We make fixed camera brackets for CCTV wholesalers, with our own tool room and bench assembly line. Installers now ask for a motorized pan bracket: a wall arm that turns a small fixed camera left and right on command, while its tilt is set by hand once.

1. Volume is 30,000 a year. It is a cheap product, and cost matters more than refinement.
2. It carries a 1.5 kg camera whose centre of mass lies midway between its mounting sockets and up to 35 mm above its mounting face. The mounted bracket must bear three times the weight of camera and bracket.
3. The camera has two 1/4-20 UNC sockets, 25 mm apart and at least 5 mm deep.
4. Pan: at least 230 degrees, at up to 20 degrees a second.
5. Tilt: at least 20 degrees up and 35 down, held firmly once set.
6. It must still pan in a 10 m/s wind, with 0.02 m2 of camera centred 30 mm off the pan axis.
7. It returns to a stored direction within 2 degrees, also after a power cut.
8. People will grab the camera. Forcing it to the end of its travel with 1.5 N m must break nothing.
9. Outdoors all year, in sun and driving rain, from -25 to 55 C. No immersion.
10. Supply is 12 V DC, 1.2 W, from a 5.5 x 2.1 mm plug. Commands come over two RS-485 wires to screw terminals, Pelco D or P at 2400 baud.
11. It reaches no more than 190 mm from the wall, covers no more than 80 x 70 mm of it, and weighs under 300 g.
12. It fixes with 4 mm wall screws. The lead must be able to leave along a solid wall or straight back through a hole.
13. It goes together on our line with screwdrivers and small presses, without glue.

The designer's answer:

**What the brief loads**

The camera weighs 1.5 x 9.81 = 14.7 N. At full downward tilt its centre of mass comes 30 mm ahead of the pan axis, so the pan bearing carries 14.7 x 0.030 = 0.44 N m. Wind at 10 m/s gives 0.6 x 10² x 1.2 x 0.02 = 1.4 N, or 0.043 N m about the axis. Taking a 60 mm radius of gyration, reaching 20 deg/s in 0.1 s needs 1.5 x 0.06² x 3.5 = 0.019 N m. The drive must therefore give 0.062 N m. The triple weight is 3 x 1.72 x 9.81 = 51 N.

**1. Turn the head through a ring gear, inside a 55 mm drum**

A 28 mm geared stepper is cheap and gives 0.029 N m. Set on the pan axis and driving directly, it has less than half the torque needed. A 4:1 stage gives 0.029 x 4 x 0.9 = 0.104 N m, or 0.078 under the decoder board's current limit. At 20 deg/s the motor makes 13.3 rpm of its 15, whereas 5:1 would ask for 16.7.

With 16 and 64 teeth of module 0.6, an external pair needs 24 mm between centres, and the can would reach 30 mm from the axis, outside the drum's 27.6 mm radius. An internal ring needs only 14.4 mm, and the can stays within 20.4 mm. The motor hangs under a deck in a fixed cup, so no wire crosses the pan joint and no slip ring is needed. The camera's own cable hangs outside.

**2. Ball bearings, because friction would eat the torque**

Two 8 x 14 x 4 mm bearings stand 7.9 mm apart on a fixed post, so each takes 0.44 / 0.0079 = 56 N. Plain bushes at a friction of 0.2 would cost 2 x 56 x 0.2 x 0.004 = 0.09 N m, more than the geared drive gives under its current limit. A wave washer preloads both bearings with 20 N. The post is mild steel. At three times the camera's weight its weakest section, the 6 mm tenon, sees 1,320 N mm / 21 mm³ = 63 MPa.

**3. One steel deck sets the gear centres**

The post is riveted into a 2 mm galvanised deck, and the motor's boss sits in a hole of the same deck. Both holes are punched together, which fixes the gears' centre distance. The deck also spreads the motor's heat, and a bent-up tab makes the end stop.

**4. One hub does the turning jobs**

A moulded PBT-GF30 hub holds both bearings, the ring gear, two stop lugs and a vane for an optical switch. It is black, so the vane blocks infrared. The switch marks mid-travel and steps are counted from there, so zero is found again after a power cut. Homing against a hard stop would stall the motor there at every start.

A slip clutch in the motor, 0.06 to 0.12 N m at its shaft, is meant to yield to a hand before the gears suffer.

**5. The arm is a single moulding, open at the cup and at the wall**

Two half shells would put a long seam in the rain. Die-cast aluminium would need paint, and its strength is not called for. With the 51 N on the far side of the cup, the hollow section 76 mm from the axis carries 51 x 90 = 4,600 N mm. Taken as a box of 27.6 x 23.8 mm with 2.3 mm walls, its modulus is about 1,470 mm³, giving 3 MPa.

ASA stands sunlight unpainted. The tunnel widens toward the wall so that one long core can leave it. At the wall, 51 x 156 mm over a 47 mm lever puts about 85 N on each top screw. With the camera tilted fully down, its longer reach adds up to a fifth to this and to the arm's stress.

**6. Shed the rain without a rubbing seal**

A rubbing seal would take torque. Instead the cap's skirt overlaps a fixed lip by 4.3 mm, with a 0.5 mm radial gap, over a shoulder that falls outward. An O-ring closes each cap screw hole. A foam gasket, pressed from 1.5 to 1 mm, closes the wall end. Cup and arm each have a 2 mm drain.

**7. Tilt by friction between two bent plates**

At full upward tilt the camera pulls 14.7 x 0.030 = 0.44 N m about the pivot. With two faces, a friction of 0.15 and a 3 mm radius, each M4 screw must clamp with 490 N. Tightening to 1 N m gives about 1 / (0.2 x 0.004) = 1,250 N.

**8. Electronics in the arm, lead out at the back**

A 60 mm decoder board slides into grooves in the tunnel, with its three sockets facing the wall. The cable cover keeps it home. The 4 mm lead passes a grommet, with a tie behind it to take a pull. It then runs through a 4.3 mm gap to a notch in the wall plate's rim, or straight back.

**Making, at 30,000 a year**

- Injection moulded: arm, cap and cable cover in ASA, hub in PBT-GF30, pinion in acetal. Most faces have draft, and nothing on the hub is undercut or machined.
- Stamped in progressive dies: deck, hinge foot and camera plate. The last two are DC01, painted black after bending.
- Turned from bar: post. Die cut: gasket. The two boards are FR4.
- Bought: motor, bearings, washers, circlip, O-rings, optical switch, connectors, screws, spacers for the camera screws, grommet, tie, and the lead with its jack and ferrules.

**Assembly and service**

1. Rivet the post into the deck. Fit sensor board, motor and pinion.
2. Feed the plugs down the arm, lower the deck into the cup and drive four screws.
3. Press the bearings into the hub and lower it onto the post. Fit wave washer, shim and circlip.
4. Slide the decoder board in, plug in the wires, and screw on the cable cover with its gasket and lead.
5. Join camera plate and hinge foot with the pivot screws. Lay in the O-rings, then fit cap and hinge with three screws.
6. Test homing, travel, current and commands.

For service, three screws free hinge and cap. The board comes out from behind, with the bracket off the wall.

**Check against the brief**

1. Volume: the processes suit it. Cost: not costed.
2. Payload and triple weight: met by calculation in the arm, under 4 MPa where ASA yields at about 40, and in the post, 63 MPa where its steel yields at 235. The post's riveted joint and the plastic round the deck, hinge and wall screws are to be tested. Under the triple weight the tilt clamp may slip to its stop, since it holds 2 x 0.15 x 1,250 x 0.003 = 1.1 N m against 1.3. That stays open: the pivot screws need more than 1.2 N m, if their threads stand it, or the clamped faces a larger radius.
3. Camera sockets: met. Two 6.6 mm holes stand 25 mm apart. A 10 mm screw passes the 1.5 mm plate and a 4 mm spacer that keeps it captive, so 4.5 mm of thread enters.
4. Pan: met, 255 degrees at 20 deg/s.
5. Tilt range: met, 23 up and 43.5 down. Grip: to be tested, since it rests on the friction of paint.
6. Wind: met by calculation. The decoder board limits the current to three quarters, about what a hot winding draws anyway, which leaves 0.078 N m against 0.062. Stiff grease at -25 C isn't in that sum; if it takes the difference, the firmware must start the head more gently.
7. Return: met by estimate. Mesh backlash is 0.12 / 19.2 rad = 0.4 degrees, and the motor's own adds up to 0.75, which makes 1.15. A camera forced round by hand or gust aims wrongly until the vane next passes the switch. The firmware therefore seeks the switch before each move to a stored direction, which makes that move slower. If 130 degrees of steps don't find it, the camera stood on the other side: the motor has stalled at the stop, harmlessly at its peak of 0.092 N m, and turns back. The search thus takes up to 2 x 130 / 20 = 13 s. It is to be tested with the firmware.
8. Forcing: met by calculation at the stop, where 1.5 / 0.0233 = 64 N puts about 10 MPa in a lug, and PBT-GF30 breaks above 100. That the clutch spares the motor's gears is to be tested.
9. Rain and temperature: to be tested. The open seam earns no IP rating, and motor samples must prove the range.
10. Power: not shown yet, since the motor driver and the 5 V regulator must themselves take under 15 mA together. Their data sheets must settle that before release, or the current limit must come down. Without a limit, the motor's 0.96 W plus 25 mA for the logic would make 1.26 W at 20 C, and nearer 1.5 W in hard frost. The sense resistors on the decoder board therefore limit each of the motor's two windings to 0.03 A, which caps motor and logic at 2 x 0.03 x 12 + 0.3 = 1.02 W, frost included. That leaves 0.18 W, or 15 mA, for driver and regulator, where a limit of 0.035 A would leave 5 mA. The motor then gives 0.104 x 0.03 / 0.04 = 0.078 N m at the head, against 0.062. Draw and pull are to be measured at -25 and 55 C with the limit set, since these sums leave out stiff grease and what driver and regulator themselves take. Plug and wires: met, by a 5.5 x 2.1 mm line socket and two cores with ferrules for screw terminals. Protocol: to be tested with the firmware.
11. Size: met, 171 mm from the wall and 68 x 56.5 mm on it. Mass: met by estimate, about 220 g.
12. Wall fixing: met, with three 4.5 mm holes. Lead straight back: met. Along a solid wall it fits the gap with 0.3 mm to spare, but must bend to a radius of about 6 mm behind the grommet, which is to be tested in frost. About 12 mm is usual for a fixed 4 mm lead, so the grommet must sit deeper or a more supple lead be chosen.
13. Assembly: met but for the circlip, with screws, presses, snap fits and a cable tie, and no glue. The circlip also needs its pliers, unless a cone and sleeve are made to push it on with a small press, and the boards are soldered beforehand.

One more trade-off: the camera plate must come off its pivot to be screwed to the camera.

design.py (build123d, millimetres) builds the pieces and their assembly, and ends with product, the parts list, where each made piece names the folder of its shop programs. Its other words: bodies: what moves as one, the first standing still; joins: how the copies of a body hold; joints: a tree, each at 0 in the pose drawn; holds_by: the pair that keeps a setting, or hand, or load; flexible: thin and springy; stops: copies that meet at the end of a range; couples: gears, screws, belts and cables; cables: drawn only; order: each copy with the way it comes from, and how far; show: about six seconds of the product at work; stands: false if it is held, hung or bolted down; mounted: what a wall, door or bench holds; set: formed after fitting; beside: lies by the product; in_place: wound, tied or threaded where it sits; carries: the load of its use; yearly: how many are made in a year; spec: the ratings, loads, sizes and flows of such a product; drives: what moves each axis; tools: tool points with their payload. Part 1 of 2:

FILE: design.py
"""Motorized pan bracket for a small CCTV camera.

A moulded wall arm ends in a cup. A steel deck in the cup carries a post and a geared stepper, whose pinion turns
the ring gear of a hub on two ball bearings; the hub carries the cap and a steel hinge, which is tilted by hand and takes the camera.
The pan axis is Z and the wall is at +X. The head's nose points to its own -X.
"""

import functools
import math

from build123d import *


# ---- Axes
PAN = 17
PAN_TRAVEL = 255
PAN_OVERRUN = 2.5  # from each end of the travel to the hard stop
TILT_UP, TILT_DOWN = 23, 43.5  # the plate's tail meets the cap, its front meets the foot's shoulders
PAYLOAD_KG = 1.5
MOTOR_LIMIT, MOTOR_FULL = 0.03, 0.04  # A in each winding: as the decoder board limits it, and as 12 V would drive it at 20 C
MOTOR_RATED, MOTOR_PEAK = 0.029 * MOTOR_LIMIT / MOTOR_FULL, 0.034 * MOTOR_LIMIT / MOTOR_FULL  # N m at the motor's output shaft
MESH_EFFICIENCY = 0.9

# ---- Mouldings
WALL = 2.3
DRAFT = 1.5  # faces that show
INNER_DRAFT = 0.6  # ribs, bosses and bores
RIB = 1.3
PILOT, CLEAR = 2.3, 3.3  # for ST2.9 tapping screws
SMALL_PILOT, SMALL_CLEAR, SMALL_BOSS = 1.7, 2.4, 4.4  # for ST2.2

# ---- Cup
DRUM_R = 27.6
WIDEST_Z = 38  # cup, arm and wall plate draw from this level
DOME_Z, DOME_R = 21.3, 25.8  # lowest point, and radius at the rim
CUP_Z = 28.5
SEAM_Z, SEAM_GAP = 50, 0.7
SEAM_FALL = 0.35  # the seam's floor sheds rain outward
LIP_R, LIP_H, LIP_GAP = 26, 5, 0.5  # the cap's skirt runs round an unbroken lip
BORE_R = 24.85  # at the lip
DECK_Z = 48  # the deck's seat and the motor's face
BOSS_R, BOSS_ANGLES = 21, (56, 131, 229, 304)  # four bosses carry the deck
BOSS_HOLE_DEPTH = 10
DRAIN, WEEP_X = 2, 128.5  # one hole under the cup, one at the low end of the arm

# ---- Arm. Rows: x, half width, underside, top, fullness of the shoulders
ARM_ROWS = [
    (20, 11.8, 28.9, 47.2, 0.85),
    (48, 12.8, 27.6, 47.5, 0.80),
    (76, 13.8, 24.0, 47.8, 0.75),
    (104, 14.9, 18.2, 48.1, 0.70),
    (132, 16.0, 10.1, 48.4, 0.65),
]
ARM_CORNER, ARM_BLEND = 3, 1.5  # lower edges, and the blend into the cup
COLLAR_ROWS = [(121, 13.2, 14.5, 47.6, 0.65), (131.5, 20.8, 11.5, 53, 0.65)]  # the flare into the wall plate
COLLAR_LEAN = 8
LEDGE_Z, LEDGE_W = 39.7, 1.4  # the flare steps in under the arm's shoulders
BAND_X, BAND_PITCH, BAND_COUNT = 70.7, 7, 4  # raised chevrons
BAND_W, BAND_H, BAND_POINT = 2, 0.5, 14

# ---- Wall plate
WALL_X = 142.5
PLATE_X = 130.3  # front face
PLATE_HALF, PLATE_TOP = 34, 56.5
PLATE_FOOT_HALF, PLATE_FOOT_Z = 28.5, 4.2  # the lower corners of the shield
PLATE_CORNER, PLATE_EDGE = 5, 1.2
PLATE_BACK_X = 133  # floor of its hollow back
WALL_HOLES = [(-28.5, 51), (28.5, 51), (0, 4.5)]  # y, z
WALL_HOLE, WALL_BOSS = 4.5, 8.4  # for 4 mm wall screws
RECESS_X, RECESS_R = 133.7, 5
NOTCH_Y, NOTCH_W = 13, 4.6  # lets the lead out on a solid wall, and drains the hollow back

# ---- Cable cover and its seat
SEAT_ROW = (131.2, 16.5, 12.3, 50.4, 0.65)
FLARE_ROW = (123, 10.6, 16.5, 45.3, 0.65)
SEAT_DRAFT, FRAME_X, FRAME_W = 3, 136, 1.4  # the frame's edge presses the gasket by a third
COVER_X, COVER_RIM_X, COVER_WALL, COVER_PLAY = 131.5, 137, 1.5, 0.25
COVER_RIM_T, COVER_EAR_X = 1.2, 138  # the lead passes between the flange and the wall; the ears stand behind the flange
GASKET_W, GASKET_T = 3, 1.5
LEAD_Z = 19.5  # the grommet's height
COVER_SCREW_Y, COVER_SCREW_ZS = 22.5, (LEAD_Z, 39)  # the lower pair in line with a pull on the lead
COVER_HOLES = [(side * COVER_SCREW_Y, z) for z in COVER_SCREW_ZS for side in (-1, 1)]
COVER_EAR, COVER_HOLE_DEPTH = 8, 5.8
FINGER_Y, FINGER_H, FINGER_HOOK = 6, 6, 2  # two fingers keep the board home and down

# ---- Decoder board: it hangs in the arm with its parts downward and its sockets facing the wall
BOARD_L, BOARD_W, BOARD_T = 60, 22, 1.6
BOARD_NOSE_L, BOARD_NOSE_W, BOARD_HEAD_L, BOARD_HEAD_W = 8, 20, 7, 25.2  # a tapered nose, and a wider end for the sockets
BOARD_X, BOARD_Z = 94, 37  # middle of its bare upper face
BOARD_PLAY = 0.15  # each side
RAIL_END_X, RAIL_Y, RAIL_H = 116, 10, 5.8
FUNNEL_L, FUNNEL_W, FUNNEL_H = 3, 25, 4.6  # the mouth of the two grooves
# Side-entry sockets: ways, pitch, length, depth, height, pin, hole, from the pins to the mouth, place along the board's end
SOCKETS = {
    "Lead": dict(ways=4, pitch=2.0, length=9.9, depth=7.6, height=4.8, pin=0.5, hole=0.75, mouth=6.25, y=0.6),  # JST PH
    "Motor": dict(ways=4, pitch=1.25, length=6.75, depth=5.5, height=3.5, pin=0.3, hole=0.5, mouth=4.45, y=-8.8),  # Molex PicoBlade
    "Sensor": dict(ways=3, pitch=1.25, length=5.5, depth=5.5, height=3.5, pin=0.3, hole=0.5, mouth=4.45, y=9.4),  # Molex PicoBlade
}
SOCKET_WALL, SOCKET_FLOOR, PLUG_PROUD = 0.5, 1.2, 1.6

# ---- Gear stage: a pinion in a ring gear. From here to the hub, heights are from the deck's underside
MODULE, PRESSURE_ANGLE, SHIFT, BACKLASH = 0.6, 20, 0.3, 0.12
PINION_TEETH, RING_TEETH = 16, 64
RATIO = RING_TEETH / PINION_TEETH
PINION_X = -MODULE * (RING_TEETH - PINION_TEETH) / 2
PINION_ADDENDUM = 0.8  # modules: stub teeth clear the hub
PINION_Z, PINION_TOP, PINION_PRESS = 2.4, 8.9, 0.08
RING_Z, RING_TOP = 4.4, 9.4

# ---- Geared stepper, 28 mm can, about its shaft; the wire cover faces the arm
CAN_D, CAN_H, CAN_OFFSET = 28, 19, 8
EAR_PITCH, EAR_W, EAR_T, EAR_HOLE = 35, 7, 0.8, 4.2
MOTOR_BOSS_D, MOTOR_BOSS_H = 9, 1.5
SHAFT_D, SHAFT_L, SHAFT_FLATS, FLATS_L = 5, 10, 3, 6
TERMINAL_W, TERMINAL_X, TERMINAL_CORNER = 14.6, CAN_OFFSET + 17, 1  # the wire cover
TERMINAL_BOTTOM, TERMINAL_TOP, TERMINAL_Z = -18, -1.5, -15  # its ends, and where the four wires leave it
EAR_HOLES = [(CAN_OFFSET, side * EAR_PITCH / 2) for side in (-1, 1)]

# ---- Deck
DECK_R, DECK_T, DECK_BEND, DECK_FLAT = 24.6, 2, 1.6, 24.2  # two flats are left where it hung on the strip
DECK_TAP, MOTOR_PILOT = 3, 9.1  # M3; the motor's boss sets the centre distance
STOP_ANGLE, STOP_FACE, STOP_W, STOP_TOP = 80, 24.4, 6, 8.5  # a tab that the hub's lugs meet
RELIEF_W, RELIEF_PAST = 2.2, 0.5  # beside the tab
NOTCH_R, KEY_NOTCH = 22.4, 2  # opposite the tab, for the cup's key

# ---- Post, bearings MR148ZZ, wave washer, shim DIN 988 and circlip DIN 471
BEARING_BORE, BEARING_OD, BEARING_W, BEARING_CORNER = 8, 14, 4, 0.15
INNER_RING_D, OUTER_RING_D = 9.8, 12.4  # their edges beside the shields
BALL_D, BALL_CIRCLE = 1.6, 10.9
LOWER_BEARING_Z, UPPER_BEARING_Z = 2.8, 10.7
POST_D, POST_TOP, COLLAR_D = 7.98, 17.4, 9.6
TENON_D, RIVET_D, RIVET_SUNK = 6, 7.8, 0.1  # riveted into a countersink, below the deck's face
WAVE_BORE, WAVE_OD, WAVE_T, WAVE_H = 8.2, 12, 0.15, 0.7  # 1.2 high when free: 20 N on both bearings
SHIM_OD, SHIM_T = 14, 0.2
GROOVE_D, GROOVE_W, CIRCLIP_T = 7.6, 0.9, 0.8
WAVE_Z = UPPER_BEARING_Z + BEARING_W
CIRCLIP_Z = WAVE_Z + WAVE_H + SHIM_T
GROOVE_TOP = CIRCLIP_Z + CIRCLIP_T

# ---- Sensor board: it lies under the deck, opposite the pinion, and its switch stands in a window
VANE_R, VANE_Z, VANE_ARC = 14.3, 2.6, 24  # the vane is in the switch at the middle of the travel
SENSOR_W, SENSOR_L, SENSOR_T = 11, 27.6, 1
SENSOR_SCREWS, SENSOR_HOLE = [(0, -10), (0, 10)], 3.2
SENSOR_PADS, SENSOR_PAD_HOLE = [(2, -4.2), (0, -4.2), (-2, -4.2)], 0.7
WINDOW_W, WINDOW_L = 9, 12  # all the board's copper lies within it
OPTO_L, OPTO_W, OPTO_H, OPTO_SLOT, OPTO_DEPTH = 6, 4, 5, 3, 3.5

# ---- Hub
HUB_R, HUB_RIM, HUB_RIB, HUB_RIB_COUNT = 21.9, 1.6, 1.5, 9
WEB_Z, WEB_T, WEB_R = 10.6, 1.8, 17.5  # within this radius it clears the motor's shaft
TUBE_R, NECK_R, SHOULDER_D = 8.55, 10, 12.6  # round the lower and the upper bearing, and between them
SEAT_D, SEAT_LEAD = 14.1, 0.3
CRUSH_D, CRUSH_COUNT, CRUSH = 0.5, 16, 0.03  # many fine ribs grip each outer ring and keep the tube round; the diameter over them is held to +-0.05
SPIGOT_D, SPIGOT_H, SPIGOT_PLAY = 17, 2, 0.1  # centres the cap
KEY_H, KEY_PLAY = 1.8, 0.15  # a rib of the cap lies in a notch of the rim
HUB_BOSS, HUB_HOLE_DEPTH = 7.4, 7.4
SEAL_BORE, SEAL_CORD, SEAL_SEAT_D, SEAL_SEAT_H = 3.5, 1, 5.8, 0.8  # an O-ring round each blind hole keeps out the rain that follows a foot screw
LUG_R, LUG_T = 24.2, 3  # bears 2 N m from a hand on the camera

# ---- Cap
CAP_Z, CAP_TOP = SEAM_Z + SEAM_GAP / 2, 68.5
CAP_T = 2.7
CAP_CHAMFER_W, CAP_CHAMFER_H = 2.2, 2.8
CAP_BAND_W, CAP_BAND_PITCH = 2.4, 4.8  # three on the nose and three on each side
NOSE_BAND_H, SIDE_BAND_H = 0.9, 0.45
SCREW_R, SCREW_ANGLES = 19.5, (60, 180, 300)
FOOT_SCREW_L = 10
PEG_D, PEG_PLAY = 4, 0.25  # centres the foot
FOOT_SUNK, FOOT_PLAY = 1, 0.3  # the foot lies in a recess of its own outline
GUTTER_W = 8  # drains the recess rearward, and clears the rear camera screw at full upward tilt
HUB_TOP = CAP_TOP - CAP_T - DECK_Z

# ---- Hinge foot, from its underside. Outlines are x, y, corner radius; cheeks are x, z, corner radius
FOOT_Z = CAP_TOP - FOOT_SUNK
PIVOT_X, PIVOT_H = -7.3, 8.5
FOOT_T, FOOT_BEND, FOOT_HALF = 1.5, 1, 12
FOOT_FRONT, FOOT_REAR = -15.8, 4.6  # ends of the cheeks
FOOT_NOSE = [(-23.1, 2.2, 2.6), (FOOT_FRONT, 8.6, 1)]
FOOT_CHEEK = [(FOOT_FRONT, 6.8, 1), (-7.7, 13.9, 4.3), (FOOT_REAR, 5.7, 1.5)]
FOOT_BAR = [(FOOT_REAR, 8.2, 0.7), (6.2, 8.2, 0.7), (6.2, 20.5, 3.4), (13.3, 20.5, 3.4)]
PIVOT_D, PIVOT_HOLE = 4, 4.3  # M4
COLLAR_H = 1.3  # drawn round the thread: four turns in all, which outlast the screw

# ---- Camera plate, about the pivot
TILT_T, TILT_BEND = 1.5, 1.2
CHEEK_PLAY = 0.15  # for the scatter of the bends and the paint; the pivot screws draw it shut
TILT_HALF = FOOT_HALF + CHEEK_PLAY + TILT_T
FACE_Z, CHEEK_HALF = 6.9, 7.5
TILT_CHEEK = [(-CHEEK_HALF, -6.5, 6.5), (CHEEK_HALF, -6.5, 6.5)]
TILT_TAIL = 32.6
TILT_TONGUE = [(CHEEK_HALF, 9.2, 0.8), (9.3, 9.2, 0.8), (9.3, 12.3, 0.8), (TILT_TAIL, 12.3, 1.5)]
# The plate comes off its pivot to be screwed to the camera. Each screw's head bears directly on the plate's underside;
# its spacer goes on top, where it keeps the screw captive, insulates the camera and leaves 4.5 of thread for its socket.
CAMERA_HOLES, CAMERA_HOLE = (0.3, 25.3), 6.6  # for 1/4-20 UNC
WASHER_D, WASHER_T, SPRING_WASHER_T = 8, 0.5, 0.9

LEAD_D, BRANCH_D, WIRE_D, FINE_D = 4, 3.4, 1.2, 0.9
WIRE_BEND = 3.6  # inside the arm
TIE_W, TIE_T, TIE_HEAD_L, TIE_HEAD_W, TIE_HEAD_H = 2.5, 1, 5, 4.7, 3.6  # grips the lead behind the grommet
SPLITTER_AT, SPLITTER_HEADING, SPLITTER_DIP = (34.6, 26, 6.9), -22, 5
SPLITTER_L, SPLITTER_H, SPLITTER_T, SPLITTER_TAIL, BRANCH_PITCH = 18, 12.8, 7, 10, 3.8
JACK_AT, JACK_HEADING = (123.4, -92, 5.7), -36
JACK_R, JACK_L = 5.7, 38
FERRULE_COLLAR, FERRULE_PIN = 8, 8
RED_FERRULE = ((91, -22, 26.2), (-0.6, 0, 0.8))  # where the wire enters, and the way it points
BLACK_FERRULE = ((114.4, -26, 14), (1, 0, 0.08))
CAMERA_SCREWS = [(11, -22), (34.1, -30)]
CAMERA_SCREW_D, CAMERA_SCREW_L, CAMERA_HEAD_D, CAMERA_HEAD_H, CAMERA_CROWN = 6.35, 10, 9.6, 2.5, 10
SPACER_D, SPACER_H = 10, 4

BOTTOM = (Align.CENTER, Align.CENTER, Align.MIN)
TOP = (Align.CENTER, Align.CENTER, Align.MAX)


# ---------------------------------------------------------------- Shared sketches and features


def run(height, angle):
    """How far a face leans over a height."""
    return height * math.tan(math.radians(angle))


def polar(radius, angle):
    return radius * math.cos(math.radians(angle)), radius * math.sin(math.radians(angle))


def mirrored(corners):
    """A whole outline from its half at +y."""
    return corners + [(x, -y, r) for x, y, r in reversed(corners)]


def rounded(corners, plane=Plane.XY):
    """A polygon of (x, y, corner radius)."""
    with BuildSketch(plane) as outline:
        with BuildLine():
            Polyline(*[corner[:2] for corner in corners], close=True)
        make_face()
        for x, y, radius in corners:
            if radius:
                fillet(outline.vertices().sort_by_distance((x, y, 0))[0], radius)
    return outline.sketch


def turned(corners):
    """A solid of revolution about Z from (radius, z, corner radius)."""
    with BuildPart() as solid:
        revolve(rounded(corners, Plane.XZ), Axis.Z)
    return solid.part


def radial_rib(angle, inner, outer, z0, z1, thickness=RIB):
    """A drafted rib that stands on z0, of this thickness at its top."""
    grow = run(abs(z1 - z0), INNER_DRAFT)
    with BuildPart() as rib:
        with BuildSketch(Plane.XY.offset(z0) if z1 > z0 else Plane((0, 0, z0), (1, 0, 0), (0, 0, -1))):
            with Locations(((inner + outer) / 2, 0)):
                Rectangle(outer - inner + 2 * grow, thickness + 2 * grow)
        extrude(amount=abs(z1 - z0), taper=INNER_DRAFT)
    return rib.part.rotate(Axis.Z, angle)


def pilot_hole(depth, d=PILOT):
    """The cored hole for a tapping screw, down from its chamfered mouth at z = 0."""
    mouth = d / 2 + 0.04
    return turned([(0, 0, 0), (mouth + 0.3, 0, 0), (mouth, -0.3, 0), (mouth - run(depth, INNER_DRAFT), -depth, 0), (0, -depth, 0)])


def bend(plane, length, radius, thickness):
    """The quarter round of a sheet's bend, about the plane's origin, below it and toward its +x."""
    with BuildPart() as arc:
        with BuildSketch(plane):
            Circle(radius + thickness)
            Circle(radius, mode=Mode.SUBTRACT)
            Rectangle(radius + thickness, radius + thickness, align=(Align.MIN, Align.MAX), mode=Mode.INTERSECT)
        extrude(amount=length)
    return arc.part


def gear_outline(teeth, root, tip, thicker, z):
    """Involute teeth between two radii, the first on +X, this much thicker on the pitch circle than with no backlash."""
    pitch, pressure = MODULE * teeth / 2, math.radians(PRESSURE_ANGLE)
    base, thickness = pitch * math.cos(pressure), MODULE * (math.pi / 2 + 2 * SHIFT * math.tan(pressure)) + thicker
    start = max(root, base)

    def flank(radius, side):
        roll = math.acos(min(base / radius, 1))
        return polar(radius, side * math.degrees(thickness / 2 / pitch + math.tan(pressure) - pressure - math.tan(roll) + roll))

    with BuildLine(mode=Mode.PRIVATE) as tooth:
        for side in (1, -1):
            Spline(*[flank(start + (tip - start) * share, side) for share in (0, 0.15, 0.4, 0.7, 1)])
            if root < base:
                Line(flank(root, side), flank(base, side))
        Line(flank(tip, -1), flank(tip, 1))
        Line(flank(root, 1), Vector(flank(root, -1)).rotate(Axis.Z, 360 / teeth))
    return Face(Wire([edge.rotate(Axis.Z, 360 * k / teeth).translate((0, 0, z)) for k in range(teeth) for edge in tooth.edges()]))


# ---------------------------------------------------------------- Arm


def arm_section(x, half, z0, z1, fullness, lean=DRAFT, corner=ARM_CORNER):
    """Across the arm: a crowned top, flat sides that lean in from the widest level, a flat underside."""
    foot, rise = half - run(WIDEST_Z - z0, lean), (z1 - WIDEST_Z) * fullness
    with BuildSketch(Plane.YZ.offset(x)) as section:
        with BuildLine():
            FilletPolyline((-half, WIDEST_Z), (-foot, z0), (foot, z0), (half, WIDEST_Z), radius=corner)
            for side in (1, -1):
                Bezier((side * half, WIDEST_Z), (side * (half - run(rise, DRAFT)), WIDEST_Z + rise), (side * half * fullness, z1), (0, z1))
        make_face()
    return section.sketch


def inset(row, by, along=0):
    x, half, z0, z1, fullness = row
    return x + along, half - by, z0 + by, z1 - by, fullness


def seat_section(x, by=0):
    """The opening in the back of the wall plate at x, made smaller by a wall or a play."""
    along = x - SEAT_ROW[0]
    return arm_section(*inset(SEAT_ROW, by - run(along, SEAT_DRAFT), along), COLLAR_LEAN, ARM_CORNER - by)


def shield(x, by=0):
    """The wall plate's outline at x."""
    half, foot, top = PLATE_HALF - by, PLATE_FOOT_HALF - by, PLATE_TOP - by
    shoulder, foot_z = half - run(top - WIDEST_Z, DRAFT), PLATE_FOOT_Z + by
    with BuildSketch(Plane.YZ.offset(x)) as outline:
        with BuildLine():
            Polyline((-half, WIDEST_Z), (-shoulder, top), (shoulder, top), (half, WIDEST_Z))
            for side in (1, -1):
                TangentArc((side * half, WIDEST_Z), (side * foot, foot_z), tangent=(-side * run(1, DRAFT), -1))
            ThreePointArc((-foot, foot_z), (0, by), (foot, foot_z))
        make_face()
        fillet([v for v in outline.vertices() if abs(v.Y - WIDEST_Z) > 1], PLATE_CORNER - by)
    return outline.sketch


def recess(y, z, grow=0, depth=0):
    """Room for a wall screw's head and its floor, which leans with the draft; open to the nearest edge."""
    radius, reach, up = RECESS_R + grow, 12, 1 if z > WIDEST_Z else -1
    splay = radius + run(reach, 3)
    if y:
        side = math.copysign(1, y)
        corners = [(-side * radius, -radius, radius), (side * reach, -radius, 0), (side * reach, reach, 0), (-side * splay, reach, 0)]
    else:
        corners = [(-radius, radius, radius - 0.2), (radius, radius, radius - 0.2), (splay, -reach, 0), (-splay, -reach, 0)]
    floor = Plane((RECESS_X + depth, y, z), x_dir=(0, 1, 0), z_dir=(1, 0, -up * run(1, INNER_DRAFT)))
    with BuildPart() as pocket:
        extrude(rounded(corners, floor), amount=8, dir=(-1, 0, 0))
    return pocket.part


@functools.cache
def arm_skin():
    """The outside of cup, arm and wall plate, as one solid."""
    with BuildPart() as plate:
        extrude(shield(WALL_X), amount=WALL_X - PLATE_X + 1, dir=(-1, 0, 0))
        with BuildSketch(Plane.XZ):  # the front face draws both ways from the widest level
            with BuildLine():
                ends = [(PLATE_X + run(abs(z - WIDEST_Z), 1), z) for z in (-1, WIDEST_Z, PLATE_TOP + 1)]
                Polyline(*ends, (WALL_X + 1, PLATE_TOP + 1), (WALL_X + 1, -1), close=True)
            make_face()
        extrude(amount=PLATE_HALF + 1, both=True, mode=Mode.INTERSECT)
        front = plate.edges().filter_by(lambda e: e.bounding_box().max.X < PLATE_BACK_X and abs(e.center().Z - WIDEST_Z) > 1)
        fillet(front, PLATE_EDGE)
        for y, z in WALL_HOLES:
            add(recess(y, z), mode=Mode.SUBTRACT)

    with BuildPart() as bands:
        loft([arm_section(x, half + BAND_H, z0 + 1.5, z1 + BAND_H, full) for x, half, z0, z1, full in ARM_ROWS])
        with BuildSketch():
            for k in range(BAND_COUNT):
                x, knee = BAND_X + k * BAND_PITCH, ARM_ROWS[2][1] - 1.2 + 0.25 * k
                edge = [(x, -20), (x, -knee), (x - BAND_POINT, 0), (x, knee), (x, 20)]
                with BuildLine():
                    Polyline(*edge, *[(u + BAND_W, v) for u, v in reversed(edge)], close=True)
                make_face()
        extrude(amount=PLATE_TOP, mode=Mode.INTERSECT)

    with BuildPart() as collar:
        loft([arm_section(*row, COLLAR_LEAN) for row in COLLAR_ROWS], ruled=True)
        split(bisect_by=Plane.XY.offset(LEDGE_Z), keep=Keep.BOTTOM)
        loft([arm_section(x, half - LEDGE_W, z0 + LEDGE_W, z1, full, COLLAR_LEAN) for x, half, z0, z1, full in COLLAR_ROWS], ruled=True)

    shoulder_z = SEAM_Z - SEAM_GAP / 2
    rim_r, lip_top = DRUM_R - run(WIDEST_Z - CUP_Z, DRAFT), shoulder_z + LIP_H
    with BuildPart() as skin:
        with BuildSketch(Plane.XZ) as cup:
            with BuildLine():
                TangentArc((0, DOME_Z), (DOME_R, CUP_Z), tangent=(1, 0))
                Polyline((DOME_R, CUP_Z), (rim_r, CUP_Z), (DRUM_R, WIDEST_Z), (DRUM_R - run(shoulder_z - WIDEST_Z, DRAFT), shoulder_z),
                         (LIP_R, shoulder_z + SEAM_FALL), (LIP_R - run(LIP_H, DRAFT), lip_top), (0, lip_top), (0, DOME_Z))
            make_face()
            fillet(cup.vertices().sort_by_distance((rim_r, CUP_Z, 0))[0], 1)
        revolve(axis=Axis.Z)
        loft([arm_section(*row) for row in ARM_ROWS])
        add(collar.part)
        add(bands.part)
        add(plate.part)
        junction = skin.edges().filter_by(GeomType.BSPLINE).filter_by(lambda e: all(ARM_ROWS[0][0] < v.X < DRUM_R for v in e.vertices()))
        fillet(junction, ARM_BLEND)
        with Locations((WEEP_X, 0, ARM_ROWS[-1][2])):
            Cylinder(DRAIN / 2, 2 * WALL, align=BOTTOM, mode=Mode.SUBTRACT)
    return skin.part


@functools.cache
def cup_bore():
    """The plain inside of the cup."""
    top = SEAM_Z + LIP_H
    floor_z = CUP_Z + 1.8
    with BuildPart() as bore:
        with BuildSketch(Plane.XZ):
            with BuildLine():
                corner = (BORE_R - run(top - floor_z, INNER_DRAFT), floor_z)
                TangentArc((0, DOME_Z + WALL), corner, tangent=(1, 0))
                Polyline(corner, (BORE_R, top), (0, top), (0, DOME_Z + WALL))
            make_face()
        revolve(axis=Axis.Z)
    return bore.part


@functools.cache
def cup_room():
    """The inside of the cup, round the bosses that carry the deck and the key that clocks it."""
    height = DECK_Z - DOME_Z
    with BuildPart() as room:
        add(cup_bore())
        for angle in BOSS_ANGLES:
            with Locations((*polar(BOSS_R, angle), DECK_Z)):
                Cone(SMALL_BOSS / 2 + run(height, INNER_DRAFT), SMALL_BOSS / 2, height, align=TOP, mode=Mode.SUBTRACT)
            add(radial_rib(angle, BOSS_R + 1.5, DRUM_R, DOME_Z, DECK_Z - 1, 1), mode=Mode.SUBTRACT)
            with Locations((*polar(BOSS_R, angle), DECK_Z)):
                add(pilot_hole(BOSS_HOLE_DEPTH, SMALL_PILOT))
        add(radial_rib(STOP_ANGLE + 180, NOTCH_R + 0.5, DRUM_R, DOME_Z, DECK_Z + DECK_T + 1), mode=Mode.SUBTRACT)
        with Locations((0, 0, DOME_Z - 0.3)):
            Cylinder(DRAIN / 2, WALL + 0.5, align=BOTTOM)
    return room.part


def board_rail(side):
    """A rib along the arm's wall, grooved for the board's edge; the groove begins in a funnel, and its end stops the board."""
    middle, stop_x, start_x = BOARD_Z - BOARD_T / 2, BOARD_X - BOARD_L / 2 - BOARD_PLAY, ARM_ROWS[0][0] - 1
    slot, floor, throat_x = BOARD_T + 2 * BOARD_PLAY, BOARD_W / 2 + BOARD_PLAY, RAIL_END_X - FUNNEL_L
    grow, widen = run(RAIL_END_X - start_x, INNER_DRAFT), run(throat_x - stop_x, INNER_DRAFT)

    def across(x, y0, y1, height):
        with BuildSketch(Plane.YZ.offset(x)) as bar:
            with Locations((side * (y0 + y1) / 2, middle)):
                Rectangle(y1 - y0, height)
        return bar.sketch

    with BuildPart() as rail:
        loft([across(start_x, RAIL_Y - grow, PLATE_HALF, RAIL_H + 2 * grow), across(RAIL_END_X, RAIL_Y, PLATE_HALF, RAIL_H)], ruled=True)
        groove = [(stop_x, floor, slot), (throat_x, floor + widen, slot + 2 * widen), (RAIL_END_X, FUNNEL_W / 2, FUNNEL_H)]
        loft([across(x, RAIL_Y - 2, y, height) for x, y, height in groove], ruled=True, mode=Mode.SUBTRACT)
    return rail.part


@functools.cache
def arm_room():
    """The tunnel through the arm and the hollow back of the wall plate, all open toward the wall."""
    depth = WALL_X - PLATE_BACK_X
    back = Plane.YZ.offset(PLATE_BACK_X)
    with BuildPart() as room:
        loft([shield(PLATE_BACK_X, WALL + run(depth, 1)), shield(WALL_X, WALL)], ruled=True)
        for y, z in WALL_HOLES:
            add(recess(y, z, grow=1.8, depth=WALL), mode=Mode.SUBTRACT)
            with Locations(back.location * Pos(y, z)):
                Cone(WALL_BOSS / 2 + run(depth, 1), WALL_BOSS / 2, depth, align=BOTTOM, mode=Mode.SUBTRACT)
        with BuildSketch(back):  # ribs from the opening to the top screws and to the rim
            for side in (1, -1):
                with Locations((side * 19, 47)):
                    Rectangle(18, RIB + 0.2, rotation=side * 23)
                with Locations(*[(side * COVER_SCREW_Y, z) for z in COVER_SCREW_ZS]):
                    Rectangle(22, RIB + 0.2)
        extrude(amount=FRAME_X - PLATE_BACK_X - 0.4, taper=1, mode=Mode.SUBTRACT)
        with Locations(*[back.location * Pos(y, z) for y, z in COVER_HOLES]):
            Cone(SMALL_BOSS / 2 + 0.1, SMALL_BOSS / 2, COVER_EAR_X - PLATE_BACK_X, align=BOTTOM, mode=Mode.SUBTRACT)
        loft([seat_section(PLATE_BACK_X, -FRAME_W - 0.4), seat_section(FRAME_X, -FRAME_W)], ruled=True, mode=Mode.SUBTRACT)

        with BuildPart():  # the tunnel
            loft([arm_section(*inset(row, WALL), corner=1.2) for row in ARM_ROWS])
            for side in (1, -1):
                add(board_rail(side), mode=Mode.SUBTRACT)
            loft([arm_section(*FLARE_ROW, COLLAR_LEAN), seat_section(SEAT_ROW[0]), seat_section(FRAME_X + 0.1)], ruled=True)

        with BuildSketch(Plane.YZ.offset(WALL_X)):
            with Locations(*WALL_HOLES):
                Circle(WALL_HOLE / 2)
        extrude(amount=RECESS_X - WALL_X - 0.5)
        with Locations(*[Plane.YZ.offset(COVER_EAR_X).location * Pos(y, z) for y, z in COVER_HOLES]):
            add(pilot_hole(COVER_HOLE_DEPTH, SMALL_PILOT))
        notch = [(WALL_X, -NOTCH_W / 2 - 0.3, 0), (WALL_X - NOTCH_W, -NOTCH_W / 2, 2), (WALL_X - NOTCH_W, NOTCH_W / 2, 2), (WALL_X, NOTCH_W / 2 + 0.3, 0)]
        extrude(rounded(notch, Plane((0, NOTCH_Y, 0))), amount=5, dir=(0, 0, 1))
    return room.part


def make_arm():
    with BuildPart() as arm:
        add(arm_skin())
        add(cup_room(), mode=Mode.SUBTRACT)
        add(arm_room(), mode=Mode.SUBTRACT)
    return arm.part


def make_cable_cover():
    """A flanged tub that shuts the arm on a gasket, holds the grommet and keeps the board home."""
    floor_x, tip_x = COVER_X + COVER_WALL, BOARD_X + BOARD_L / 2 + 2 * BOARD_PLAY
    low, high, taper = BOARD_Z - BOARD_T, BOARD_Z - BOARD_T + FINGER_H, run(COVER_X - tip_x + FINGER_HOOK, DRAFT)
    with BuildPart() as cover:
        loft([seat_section(x, COVER_PLAY) for x in (COVER_X, COVER_RIM_X)], ruled=True)
        extrude(seat_section(COVER_RIM_X, COVER_PLAY - GASKET_W), amount=COVER_RIM_T, dir=(1, 0, 0))
        with BuildSketch(Plane.YZ.offset(COVER_EAR_X)):
            with Locations(*[(0, z) for z in COVER_SCREW_ZS]):
                SlotCenterToCenter(2 * COVER_SCREW_Y, COVER_EAR)
            with Locations(*COVER_HOLES):
                Circle(SMALL_CLEAR / 2, mode=Mode.SUBTRACT)
        extrude(amount=COVER_WALL)
        loft([seat_section(x, COVER_PLAY + COVER_WALL) for x in (floor_x, COVER_EAR_X + 2)], ruled=True, mode=Mode.SUBTRACT)
        finger = [(COVER_X, low - taper, 0), (tip_x, low, 0), (tip_x, BOARD_Z + BOARD_PLAY, 0), (tip_x - FINGER_HOOK, BOARD_Z + 1.5, 0),
                  (tip_x - FINGER_HOOK, high, 1), (COVER_X, high + taper, 0)]
        with BuildPart():
            extrude(rounded(finger, Plane.XZ), amount=2 * FINGER_Y, both=True)
            with BuildSketch(Plane.YZ.offset(COVER_X)):
                with Locations((-FINGER_Y, BOARD_Z), (FINGER_Y, BOARD_Z)):
                    Rectangle(RIB + 0.1, 3 * FINGER_H)
            extrude(amount=tip_x - FINGER_HOOK - COVER_X, taper=INNER_DRAFT, mode=Mode.INTERSECT)
        with BuildSketch(Plane.YZ.offset(COVER_X)):
            with Locations((0, LEAD_Z)):
                Circle(3)
        extrude(amount=COVER_WALL, mode=Mode.SUBTRACT)
    return cover.part


def make_cover_gasket():
    """Closed-cell EPDM foam, drawn at its free thickness."""
    with BuildPart() as gasket:
        for by, mode in ((COVER_PLAY - GASKET_W, Mode.ADD), (COVER_PLAY, Mode.SUBTRACT)):
            extrude(Plane.YZ.offset(COVER_RIM_X).to_local_coords(seat_section(COVER_RIM_X, by)), amount=GASKET_T, dir=(0, 0, 1), mode=mode)
    return gasket.part


# ---------------------------------------------------------------- Pan joint

DECK_HOLES = [(PINION_X, 0, MOTOR_PILOT)] + [(*polar(BOSS_R, angle), SMALL_CLEAR) for angle in BOSS_ANGLES]
DECK_THREADS = [(PINION_X + x, y) for x, y in EAR_HOLES] + [(VANE_R + x, y) for x, y in SENSOR_SCREWS]
STOP_ROOT = STOP_FACE - DECK_T - DECK_BEND  # where the tab's bend begins


def make_deck():
    """Carries post, motor and sensor board, and spreads the motor's heat."""
    knee, sink = DECK_BEND + DECK_T, (RIVET_D - TENON_D) / 2
    tab = Plane.XY.rotated((0, 0, STOP_ANGLE - 90))
    with BuildPart() as deck:
        with BuildSketch(tab):
            Circle(DECK_R)
            Rectangle(2 * DECK_FLAT, 3 * DECK_R, mode=Mode.INTERSECT)
            with Locations((0, STOP_ROOT)):
                Rectangle(STOP_W + RELIEF_W, DECK_R, align=(Align.CENTER, Align.MIN), mode=Mode.SUBTRACT)
            with Locations((0, STOP_ROOT - RELIEF_PAST + DECK_R / 2)):
                with GridLocations(STOP_W + RELIEF_W, 0, 2, 1):
                    SlotOverall(DECK_R, RELIEF_W, rotation=90, mode=Mode.SUBTRACT)
            with Locations((0, -NOTCH_R - DECK_R / 2)):
                RectangleRounded(KEY_NOTCH, DECK_R, 0.5, mode=Mode.SUBTRACT)
        extrude(amount=DECK_T)
        with Locations(tab):
            add(bend(Plane((-STOP_W / 2, STOP_ROOT, knee), x_dir=(0, 1, 0), z_dir=(1, 0, 0)), STOP_W, DECK_BEND, DECK_T))
        upright = rounded([(-STOP_W / 2, knee, 0), (STOP_W / 2, knee, 0), (STOP_W / 2, STOP_TOP, 1), (-STOP_W / 2, STOP_TOP, 1)], Plane.XZ.offset(-STOP_FACE))
        extrude(tab * upright, amount=DECK_T, dir=-tab.y_dir)
        with BuildSketch():
            for x, y, d in [(0, 0, TENON_D), *DECK_HOLES, *[(x, y, DECK_TAP) for x, y in DECK_THREADS]]:
                with Locations((x, y)):
                    Circle(d / 2)
            with Locations((VANE_R, 0)):
                RectangleRounded(WINDOW_W, WINDOW_L, 1)
        extrude(amount=DECK_T, mode=Mode.SUBTRACT)
        Cone(RIVET_D / 2, TENON_D / 2, sink, align=BOTTOM, mode=Mode.SUBTRACT)
    return deck.part


def post_profile():
    """From the collar's underside up to the axis."""
    seat, groove, groove_z = POST_D / 2, GROOVE_D / 2, GROOVE_TOP - GROOVE_W
    return [(COLLAR_D / 2, DECK_T, 0), (COLLAR_D / 2, LOWER_BEARING_Z, 0), (seat, LOWER_BEARING_Z, 0), (seat, groove_z, 0), (groove, groove_z, 0),
            (groove, GROOVE_TOP, 0), (seat, GROOVE_TOP, 0), (seat, POST_TOP - SEAT_LEAD, 0), (seat - SEAT_LEAD, POST_TOP, 0), (0, POST_TOP, 0)]


def make_post():
    """The fixed axle of the head, as riveted into the deck."""
    tenon, sink = TENON_D / 2, (RIVET_D - TENON_D) / 2
    return turned([(0, RIVET_SUNK, 0), (RIVET_D / 2 - RIVET_SUNK, RIVET_SUNK, 0), (tenon, sink, 0), (tenon, DECK_T, 0), *post_profile()])


def make_pinion():
    """Pushed onto the motor's shaft as far as the shoulders of its flats."""
    pitch, flats_z, bore = MODULE * PINION_TEETH / 2, SHAFT_L - FLATS_L, (SHAFT_D - PINION_PRESS) / 2
    with BuildPart() as pinion:
        outline = gear_outline(PINION_TEETH, pitch - MODULE * (1.25 - SHIFT), pitch + MODULE * (PINION_ADDENDUM + SHIFT), -BACKLASH / 2, PINION_Z)
        extrude(outline, amount=PINION_TOP - PINION_Z, dir=(0, 0, 1))
        add(turned([(0, PINION_Z, 0), (bore + 0.4, PINION_Z, 0), (bore, PINION_Z + 0.5, 0), (bore, flats_z, 0), (0, flats_z, 0)]), mode=Mode.SUBTRACT)
        with BuildSketch(Plane.XY.offset(flats_z)):
            Circle(bore)
            Rectangle(2 * SHAFT_D, SHAFT_FLATS - PINION_PRESS, mode=Mode.INTERSECT)
        extrude(amount=PINION_TOP - flats_z, mode=Mode.SUBTRACT)
    return pinion.part


def make_hub():
    """A ribbed wheel: two bearing seats in its tube, the ring gear, the stop lugs and the zero vane under its web, three screw bosses on top."""
    seat, bore, mouth, web_top = SEAT_D / 2, SHOULDER_D / 2, SPIGOT_D / 2 + SPIGOT_PLAY, WEB_Z + WEB_T
    lower_top, upper_top = LOWER_BEARING_Z + BEARING_W, UPPER_BEARING_Z + BEARING_W
    up, down = run(HUB_TOP - WEB_Z, INNER_DRAFT), run(WEB_Z - LOWER_BEARING_Z, INNER_DRAFT)
    pitch, splay = MODULE * RING_TEETH / 2, run(RING_TOP - RING_Z, INNER_DRAFT)
    lug_angle = PAN_TRAVEL / 2 + PAN_OVERRUN + math.degrees((LUG_T + STOP_W) / 2 / (STOP_FACE - DECK_T))
    with BuildPart() as hub:
        add(turned([
            (seat + SEAT_LEAD, LOWER_BEARING_Z, 0), (TUBE_R - down, LOWER_BEARING_Z, 0), (TUBE_R, WEB_Z, 0.8), (WEB_R, WEB_Z, 0.4), (WEB_R + 0.1, RING_TOP, 0),
            (WEB_R + 0.8, RING_TOP, 0), (WEB_R + 0.8, RING_Z, 0), (HUB_R - down, RING_Z, 0), (HUB_R, WEB_Z, 0), (HUB_R - up, HUB_TOP, 0),
            (HUB_R - HUB_RIM + up, HUB_TOP, 0), (HUB_R - HUB_RIM, web_top, 0.6), (NECK_R + up, web_top, 0.8), (NECK_R, HUB_TOP, 0),
            (mouth + SEAT_LEAD, HUB_TOP, 0), (mouth, HUB_TOP - SEAT_LEAD, 0), (mouth - 0.05, upper_top + SEAT_LEAD, 0),
            (seat + SEAT_LEAD, upper_top + SEAT_LEAD, 0), (seat, upper_top, 0), (seat, UPPER_BEARING_Z, 0), (bore, UPPER_BEARING_Z, 0),
            (bore + 0.05, lower_top, 0), (seat, lower_top, 0), (seat, LOWER_BEARING_Z + SEAT_LEAD, 0),
        ]))

        # Ring gear: its gaps are the teeth of this outline, which widens downward for draft
        with BuildPart(mode=Mode.SUBTRACT):
            loft([gear_outline(RING_TEETH, pitch - MODULE * (1 - SHIFT) + grow, pitch + MODULE * (1.1 + SHIFT) + grow, BACKLASH / 2 + 2 * grow, z)
                  for z, grow in ((RING_Z, splay), (RING_TOP, 0))], ruled=True)
            Cylinder(WEB_R, WEB_Z, align=BOTTOM, mode=Mode.SUBTRACT)

        # Crush ribs run from each seat's floor to a cone at its mouth
        for floor, way in ((lower_top, -1), (UPPER_BEARING_Z, 1)):
            cone, tip = floor + way * (BEARING_W - 1), floor + way * (BEARING_W - SEAT_LEAD)
            with PolarLocations((BEARING_OD + CRUSH_D) / 2 - CRUSH, CRUSH_COUNT):
                add(turned([(0, floor, 0), (CRUSH_D / 2, floor, 0), (CRUSH_D / 2, cone, 0), (CRUSH_D / 4, tip, 0), (0, tip, 0)]))

        for k in range(HUB_RIB_COUNT):
            add(radial_rib(SCREW_ANGLES[0] + 360 * k / HUB_RIB_COUNT, NECK_R - 0.5, HUB_R - HUB_RIM / 2, web_top, HUB_TOP, HUB_RIB))
        with Locations(*[(*polar(SCREW_R, angle), HUB_TOP) for angle in SCREW_ANGLES]):
            Cone(HUB_BOSS / 2 + up, HUB_BOSS / 2, HUB_TOP - WEB_Z, align=TOP)
            Cylinder(SEAL_SEAT_D / 2, SEAL_SEAT_H, align=TOP, mode=Mode.SUBTRACT)
        with Locations(*[(*polar(SCREW_R, angle), HUB_TOP - SEAL_SEAT_H) for angle in SCREW_ANGLES]):
            add(pilot_hole(HUB_HOLE_DEPTH - SEAL_SEAT_H), mode=Mode.SUBTRACT)
        with Locations((HUB_R, 0, HUB_TOP)):
            Box(4 * HUB_RIM, RIB + 2 * KEY_PLAY, KEY_H + 2 * KEY_PLAY, align=TOP, mode=Mode.SUBTRACT)

        for side in (1, -1):  # one of these meets the deck's tab beyond each end of the travel
            add(radial_rib(STOP_ANGLE + side * lug_angle, HUB_R - 0.8, LUG_R, WEB_Z, RING_Z, LUG_T))
        vane = [(VANE_R - 0.7, WEB_Z, 0), (VANE_R - 0.5, VANE_Z, 0), (VANE_R + 0.5, VANE_Z, 0), (VANE_R + 0.7, WEB_Z, 0)]
        with BuildPart():
            revolve(rounded(vane, Plane.XZ), Axis.Z)
            add(radial_rib(0, VANE_R - 2, VANE_R + 2, WEB_Z, VANE_Z, VANE_R * math.radians(VANE_ARC)), mode=Mode.INTERSECT)
    return hub.part


def cap_profile(grow=0.0):
    """Half the cap's outside, from its rim at z = 0."""
    height = CAP_TOP - CAP_Z
    side = DRUM_R - run(height - CAP_CHAMFER_H, DRAFT)
    rim = DRUM_R + grow
    return [(0, 0, 0), (rim, 0, 0), (side + grow, height - CAP_CHAMFER_H, 2.5), (side - CAP_CHAMFER_W + 0.6 * grow, height, 1.5), (0, height, 0)]


def make_cap():
    height = CAP_TOP - CAP_Z
    ceiling, skirt, wall_r = height - CAP_T, LIP_R + LIP_GAP, DRUM_R - WALL
    with BuildPart() as cap:
        add(turned(cap_profile()))
        for angle, proud in ((90, SIDE_BAND_H), (180, NOSE_BAND_H), (270, SIDE_BAND_H)):
            with BuildPart():
                add(turned(cap_profile(proud)))
                with BuildSketch():
                    with Locations(Rot(Z=angle) * Pos(DRUM_R, 0)):
                        with GridLocations(0, CAP_BAND_PITCH, 1, 3):
                            Rectangle(10, CAP_BAND_W + 0.2)
                extrude(amount=height, taper=INNER_DRAFT, mode=Mode.INTERSECT)
        inside = wall_r - run(ceiling - LIP_H, DRAFT)
        add(turned([
            (0, 0, 0), (skirt + 0.4, 0, 0), (skirt, SEAM_FALL, 0), (skirt - run(LIP_H, DRAFT), LIP_H, 0), (wall_r, LIP_H, 0),
            (inside, ceiling - 1.3, 1), (inside - 0.8, ceiling, 1), (0, ceiling, 0),
        ]), mode=Mode.SUBTRACT)
        with Locations(*[(*polar(SCREW_R, angle), height) for angle in SCREW_ANGLES]):
            Cylinder(CLEAR / 2, CAP_T, align=TOP, mode=Mode.SUBTRACT)
        with BuildSketch(Plane.XY.offset(height)):
            add(rounded(mirrored([*FOOT_NOSE, (FOOT_FRONT, FOOT_HALF, 0), (FOOT_BAR[2][0], FOOT_HALF, 0), *FOOT_BAR[2:]])))
            offset(amount=FOOT_PLAY)
            Rectangle(DRUM_R, GUTTER_W, align=(Align.MIN, Align.CENTER))
        extrude(amount=-FOOT_SUNK, mode=Mode.SUBTRACT)
        with Locations((0, 0, height)):
            Cone(PEG_D / 2, PEG_D / 2 - 0.15, FOOT_SUNK, align=TOP)
        spigot, end = SPIGOT_D / 2, ceiling - SPIGOT_H  # a spigot and a key go into the hub
        add(turned([(spigot - 1.2, ceiling, 0), (spigot - 1.1, end, 0), (spigot - 0.3, end, 0), (spigot - 0.05, end + 0.3, 0), (spigot, ceiling, 0)]))
        add(radial_rib(0, HUB_R - 2 * HUB_RIM, HUB_R + 0.5, ceiling, ceiling - KEY_H))
    return cap.part


# ---------------------------------------------------------------- Tilt hinge

FOOT_HOLES = [(0, 0, PEG_D + PEG_PLAY)] + [(*polar(SCREW_R, angle), CLEAR) for angle in SCREW_ANGLES]


def make_hinge_foot():
    knee = FOOT_BEND + FOOT_T
    flat = FOOT_HALF - knee
    with BuildPart() as foot:
        add(bend(Plane((FOOT_FRONT, flat, knee), x_dir=(0, 1, 0), z_dir=(1, 0, 0)), FOOT_REAR - FOOT_FRONT, FOOT_BEND, FOOT_T))
        outside = Plane.XZ.offset(-FOOT_HALF)
        extrude(rounded([(FOOT_FRONT, knee, 0), *FOOT_CHEEK, (FOOT_REAR, knee, 0)], outside), amount=FOOT_T, dir=(0, -1, 0))
        with Locations(outside.location * Pos(PIVOT_X, PIVOT_H)):
            Cylinder((PIVOT_D + FOOT_T) / 2, FOOT_T + COLLAR_H, align=BOTTOM)
            Cylinder(PIVOT_D / 2, FOOT_T + COLLAR_H, align=BOTTOM, mode=Mode.SUBTRACT)
        mirror(about=Plane.XZ)
        extrude(rounded(mirrored([*FOOT_NOSE, (FOOT_FRONT, flat, 0), (FOOT_REAR, flat, 0), *FOOT_BAR])), amount=FOOT_T, dir=(0, 0, 1))
        for x, y, d in FOOT_HOLES:
            with Locations((x, y)):
                Cylinder(d / 2, FOOT_T, align=BOTTOM, mode=Mode.SUBTRACT)
    return foot.part


def make_camera_plate():
    knee = TILT_BEND + TILT_T
    flat, knee_z = TILT_HALF - knee, FACE_Z - knee
    with BuildPart() as plate:
        add(bend(Plane((CHEEK_HALF, flat, knee_z), x_dir=(0, 1, 0), z_dir=(-1, 0, 0)), 2 * CHEEK_HALF, TILT_BEND, TILT_T))
        outside = Plane.XZ.offset(-TILT_HALF)
        extrude(rounded([(-CHEEK_HALF, knee_z, 0), *TILT_CHEEK, (CHEEK_HALF, knee_z, 0)], outside), amount=TILT_T, dir=(0, -1, 0))
        with Locations(outside):
            Cylinder(PIVOT_HOLE / 2, TILT_T, align=BOTTOM, mode=Mode.SUBTRACT)
        mirror(about=Plane.XZ)
        face = mirrored([(-CHEEK_HALF, flat, 0), (CHEEK_HALF, flat, 0), *TILT_TONGUE])
        extrude(rounded(face, Plane.XY.offset(FACE_Z)), amount=TILT_T, dir=(0, 0, -1))
        with Locations(*[(x, 0, FACE_Z) for x in CAMERA_HOLES]):
            Cylinder(CAMERA_HOLE / 2, TILT_T, align=TOP, mode=Mode.SUBTRACT)
    return plate.part


# ---------------------------------------------------------------- Boards


BOARD_OUTLINE = mirrored([
    (-BOARD_L / 2, BOARD_NOSE_W / 2, 0), (BOARD_NOSE_L - BOARD_L / 2, BOARD_W / 2, 0), (BOARD_L / 2 - BOARD_HEAD_L, BOARD_W / 2, 0),
    (BOARD_L / 2 - BOARD_HEAD_L + (BOARD_HEAD_W - BOARD_W) / 2, BOARD_HEAD_W / 2, 0), (BOARD_L / 2, BOARD_HEAD_W / 2, 0),
])


def socket_pins(name):
    """Where a socket's pins lie on the decoder board, pin 1 first."""
    s = SOCKETS[name]
    return [(BOARD_L / 2 - s["mouth"], s["y"] + (k - (s["ways"] - 1) / 2) * s["pitch"]) for k in range(s["ways"])]


def make_decoder_board():
    with BuildPart() as board:
        with BuildSketch():
            add(rounded(BOARD_OUTLINE))
            for name, socket in SOCKETS.items():
                with Locations(*socket_pins(name)):
                    Circle(socket["hole"] / 2, mode=Mode.SUBTRACT)
        extrude(amount=BOARD_T, dir=(0, 0, 1))
    return board.part


def make_sensor_board():
    with BuildPart() as board:
        with BuildSketch():
            RectangleRounded(SENSOR_W, SENSOR_L, 1)
            for places, d in ((SENSOR_SCREWS, SENSOR_HOLE), (SENSOR_PADS, SENSOR_PAD_HOLE)):
                with Locations(*places):
                    Circle(d / 2, mode=Mode.SUBTRACT)
        extrude(amount=SENSOR_T)
    return board.part


# ---------------------------------------------------------------- Bought parts


def make_motor():
    with BuildPart() as motor:
        with Locations((CAN_OFFSET, 0)):
            Cylinder(CAN_D / 2, CAN_H, align=TOP)
        fillet(motor.edges().group_by(Axis.Z)[0], 0.8)
        with BuildSketch():
            with Locations((CAN_OFFSET, 0)):
                SlotCenterToCenter(EAR_PITCH, EAR_W, rotation=90)
            with Locations(*EAR_HOLES):
                Circle(EAR_HOLE / 2, mode=Mode.SUBTRACT)
        extrude(amount=-EAR_T)
        Cylinder(MOTOR_BOSS_D / 2, MOTOR_BOSS_H, align=BOTTOM)
        Cylinder(SHAFT_D / 2 + 0.05, 12, mode=Mode.SUBTRACT)  # the shaft's own bush
    return motor.part


def make_motor_terminal_cover():
    with BuildPart() as cover:
        with Locations((TERMINAL_X, 0, TERMINAL_BOTTOM)):
            Box(TERMINAL_X - CAN_OFFSET, TERMINAL_W, TERMINAL_TOP - TERMINAL_BOTTOM, align=(Align.MAX, Align.CENTER, Align.MIN))
        fillet(cover.edges().filter_by(Axis.Z), TERMINAL_CORNER)
        with Locations((CAN_OFFSET, 0)):
            Cylinder(CAN_D / 2, CAN_H, align=TOP, mode=Mode.SUBTRACT)
    return cover.part


def make_motor_shaft():
    with BuildPart() as shaft:
        with Locations((0, 0, SHAFT_L)):
            Cylinder(SHAFT_D / 2, SHAFT_L + 5.5, align=TOP)
            with GridLocations(0, SHAFT_FLATS + SHAFT_D, 1, 2):
                Box(SHAFT_D, SHAFT_D, FLATS_L, align=TOP, mode=Mode.SUBTRACT)
    return shaft.part


def make_bearing_inner():
    inner, outer = BEARING_BORE / 2, INNER_RING_D / 2
    with BuildPart() as ring:
        add(turned([(inner, 0, BEARING_CORNER), (outer, 0, 0), (outer, BEARING_W, 0), (inner, BEARING_W, BEARING_CORNER)]))
        with Locations((0, 0, BEARING_W / 2)):
            Torus(BALL_CIRCLE / 2, BALL_D / 2 + 0.01, mode=Mode.SUBTRACT)  # the raceway
    return ring.part

def make_bearing_outer():
    """The outer ring with its balls and shields."""
    outer, race, shield = BEARING_OD / 2, OUTER_RING_D / 2, INNER_RING_D / 2 + 0.05
    with BuildPart() as ring:
        add(turned([
            (race, 0, 0), (outer, 0, BEARING_CORNER), (outer, BEARING_W, BEARING_CORNER), (race, BEARING_W, 0),
            (race, BEARING_W - 0.3, 0), (shield, BEARING_W - 0.3, 0), (shield, 0.3, 0), (race, 0.3, 0),
        ]))
        with Locations((0, 0, BEARING_W / 2)):
            Torus(BALL_CIRCLE / 2, BALL_D / 2)
    return ring.part


def make_wave_washer():
    """Three waves, at their working height."""
    wave = (WAVE_H - WAVE_T) / 2
    edges = [Edge.make_spline([(*polar(d / 2, angle), wave + wave * math.cos(math.radians(3 * angle))) for angle in range(0, 360, 10)], periodic=True)
             for d in (WAVE_BORE, WAVE_OD)]
    with BuildPart() as washer:
        extrude(Face.make_surface_from_curves(*edges), amount=WAVE_T, dir=(0, 0, 1))
    return washer.part


def make_circlip():
    inner, lug, band, gap, wide, hole = GROOVE_D / 2, 3.2, 1.5, 1.8, 2.4, 1.2
    across = (gap + wide) / 2
    down = math.sqrt((inner + lug - hole) ** 2 - across**2)
    with BuildPart() as ring:
        with BuildSketch() as flat:
            with Locations((0, 0.2 * band)):
                Circle(inner + 0.8 * band)
            with Locations((-across, -0.6 * inner), (across, -0.6 * inner)):
                Rectangle(wide, inner + lug, align=(Align.CENTER, Align.MAX))
            Circle(inner + lug, mode=Mode.INTERSECT)
            Circle(inner, mode=Mode.SUBTRACT)
            Rectangle(gap, inner + 2 * lug, align=(Align.CENTER, Align.MAX), mode=Mode.SUBTRACT)
            fillet(flat.vertices(), 0.15 * band)
            with Locations((-across, -down), (across, -down)):
                Circle(hole / 2, mode=Mode.SUBTRACT)  # for the pliers
        extrude(amount=CIRCLIP_T)
    return ring.part


def pan_screw(d, length, head_d, head_h, tip_d, tip_l, crown=None):
    """A cross-recessed pan head screw; the head bears on z = 0, and is domed if its crown's radius is given."""
    edge = (head_d / 2, head_h - crown + math.sqrt(crown**2 - head_d**2 / 4) if crown else head_h / 2)
    with BuildPart() as screw:
        with BuildSketch(Plane.XZ):
            with BuildLine():
                Polyline((0, head_h), (0, -length), (tip_d / 2, -length), (d / 2, tip_l - length), (d / 2, 0), (head_d / 2, 0), edge)
                if crown:
                    TangentArc((0, head_h), edge, tangent=(1, 0))
                else:
                    TangentArc(edge, (head_d / 3, head_h), tangent=(0, 1))
                    Line((head_d / 3, head_h), (0, head_h))
            make_face()
        revolve(axis=Axis.Z)
        for plane in (Plane.XZ, Plane.YZ):
            wing = [(-0.28 * head_d, head_h, 0), (-0.08 * head_d, 0.35 * head_h, 0), (0.08 * head_d, 0.35 * head_h, 0), (0.28 * head_d, head_h, 0)]
            extrude(rounded(wing, plane), amount=0.06 * head_d, both=True, mode=Mode.SUBTRACT)
    return screw.part


def make_tapping_screw(d, length):
    return pan_screw(d, length, 1.9 * d, 0.83 * d, 0.2 * d, 0.8 * d)


def make_machine_screw():
    return pan_screw(DECK_TAP, 4, 5.6, 2.4, 2.3, 0.36)


def make_foot_screw():
    return pan_screw(2.9, FOOT_SCREW_L, 4.9, 1.7, 1.8, 1)


def make_pivot_screw():
    return pan_screw(PIVOT_D, 6, 7, 2.6, 3.1, 0.5)


def make_camera_screw():
    return pan_screw(CAMERA_SCREW_D, CAMERA_SCREW_L, CAMERA_HEAD_D, CAMERA_HEAD_H, 5, 0.7, CAMERA_CROWN)


def make_washer(bore, outside, thickness):
    with BuildPart() as washer:
        Cylinder(outside / 2, thickness, align=BOTTOM)
        Cylinder(bore / 2, thickness, align=BOTTOM, mode=Mode.SUBTRACT)
    return washer.part


def make_spring_washer():
    with BuildPart() as washer:
        add(make_washer(4.6, 7.6, SPRING_WASHER_T))
        with Locations(Location((3.8, 0, SPRING_WASHER_T / 2), (30, 0, 0))):
            Box(3.8, 0.3, 4 * SPRING_WASHER_T, mode=Mode.SUBTRACT)
    return washer.part


def make_seal():
    with BuildPart() as ring:
        Torus((SEAL_BORE + SEAL_CORD) / 2, SEAL_CORD / 2)
    return ring.part


def make_grommet():
    bore, groove, flange, lip = LEAD_D / 2, 3, 4.5, 1.5
    return turned([
        (bore, lip, 0.3), (flange, lip, 0.6), (flange, 0, 0.6), (groove, 0, 0), (groove, -COVER_WALL, 0),
        (flange, -COVER_WALL, 0.6), (flange, -COVER_WALL - lip, 0.6), (bore, -COVER_WALL - lip, 0.3),
    ])


def make_cable_tie():
    """Drawn closed round the lead, whose axis is Y."""
    r = LEAD_D / 2
    with BuildPart() as tie:
        with Locations((-r - TIE_T / 2, 0, -r - TIE_HEAD_H / 2)):
            Box(TIE_HEAD_L, TIE_HEAD_W, TIE_HEAD_H)
            fillet(tie.edges().filter_by(Axis.Z), TIE_HEAD_L / 5)
            fillet(tie.faces().sort_by(Axis.Z)[0].edges(), TIE_T / 3)
            Box(TIE_T * 2, TIE_W + 0.6, TIE_HEAD_H, mode=Mode.SUBTRACT)  # the slot for the tail
            Box(TIE_T, TIE_W, TIE_HEAD_H)  # the tail, cut flush
        with BuildSketch(Plane.XZ):  # the strap leaves the head sideways and comes back down into it
            Circle(r + TIE_T)
            with Locations((-(r + TIE_T) / 2, -(r + TIE_T) / 2)):
                Rectangle(r + TIE_T, r + TIE_T)
            Circle(r, mode=Mode.SUBTRACT)
            with Locations((-r / 2, -r / 2)):
                Rectangle(r, r, mode=Mode.SUBTRACT)
        extrude(amount=TIE_W / 2, both=True)
    return tie.part


def make_optical_switch():
    with BuildPart() as switch:
        Box(OPTO_L, OPTO_W, OPTO_H, align=BOTTOM)
        with Locations((0, 0, OPTO_H)):
            Box(OPTO_SLOT, OPTO_W, OPTO_DEPTH, align=TOP, mode=Mode.SUBTRACT)
    return switch.part


def plug_outline(name, grow=0.0):
    """Across a plug, at the socket's mouth, with the key that lets it in one way only."""
    s = SOCKETS[name]
    with BuildSketch(Plane.YZ) as outline:
        with Locations((0, s["height"] / 2)):
            Rectangle(s["length"] - 2 * SOCKET_WALL + grow, s["height"] - 2 * SOCKET_WALL + grow)
            with Locations((0, s["height"] / 2 - SOCKET_WALL / 2)):
                Rectangle(s["pitch"] + grow, SOCKET_WALL)
    return outline.sketch


def make_socket(name):
    """It lies on z = 0, with its mouth at x = 0 and facing +X."""
    s = SOCKETS[name]
    with BuildPart() as socket:
        Box(s["depth"], s["length"], s["height"], align=(Align.MAX, Align.CENTER, Align.MIN))
        extrude(plug_outline(name), amount=s["mouth"] - SOCKET_FLOOR, dir=(-1, 0, 0), mode=Mode.SUBTRACT)
        with Locations((-s["mouth"], 0)):
            with GridLocations(0, s["pitch"], 1, s["ways"]):
                Cylinder(s["pin"] / 2, BOARD_T + 0.8, align=TOP)
    return socket.part
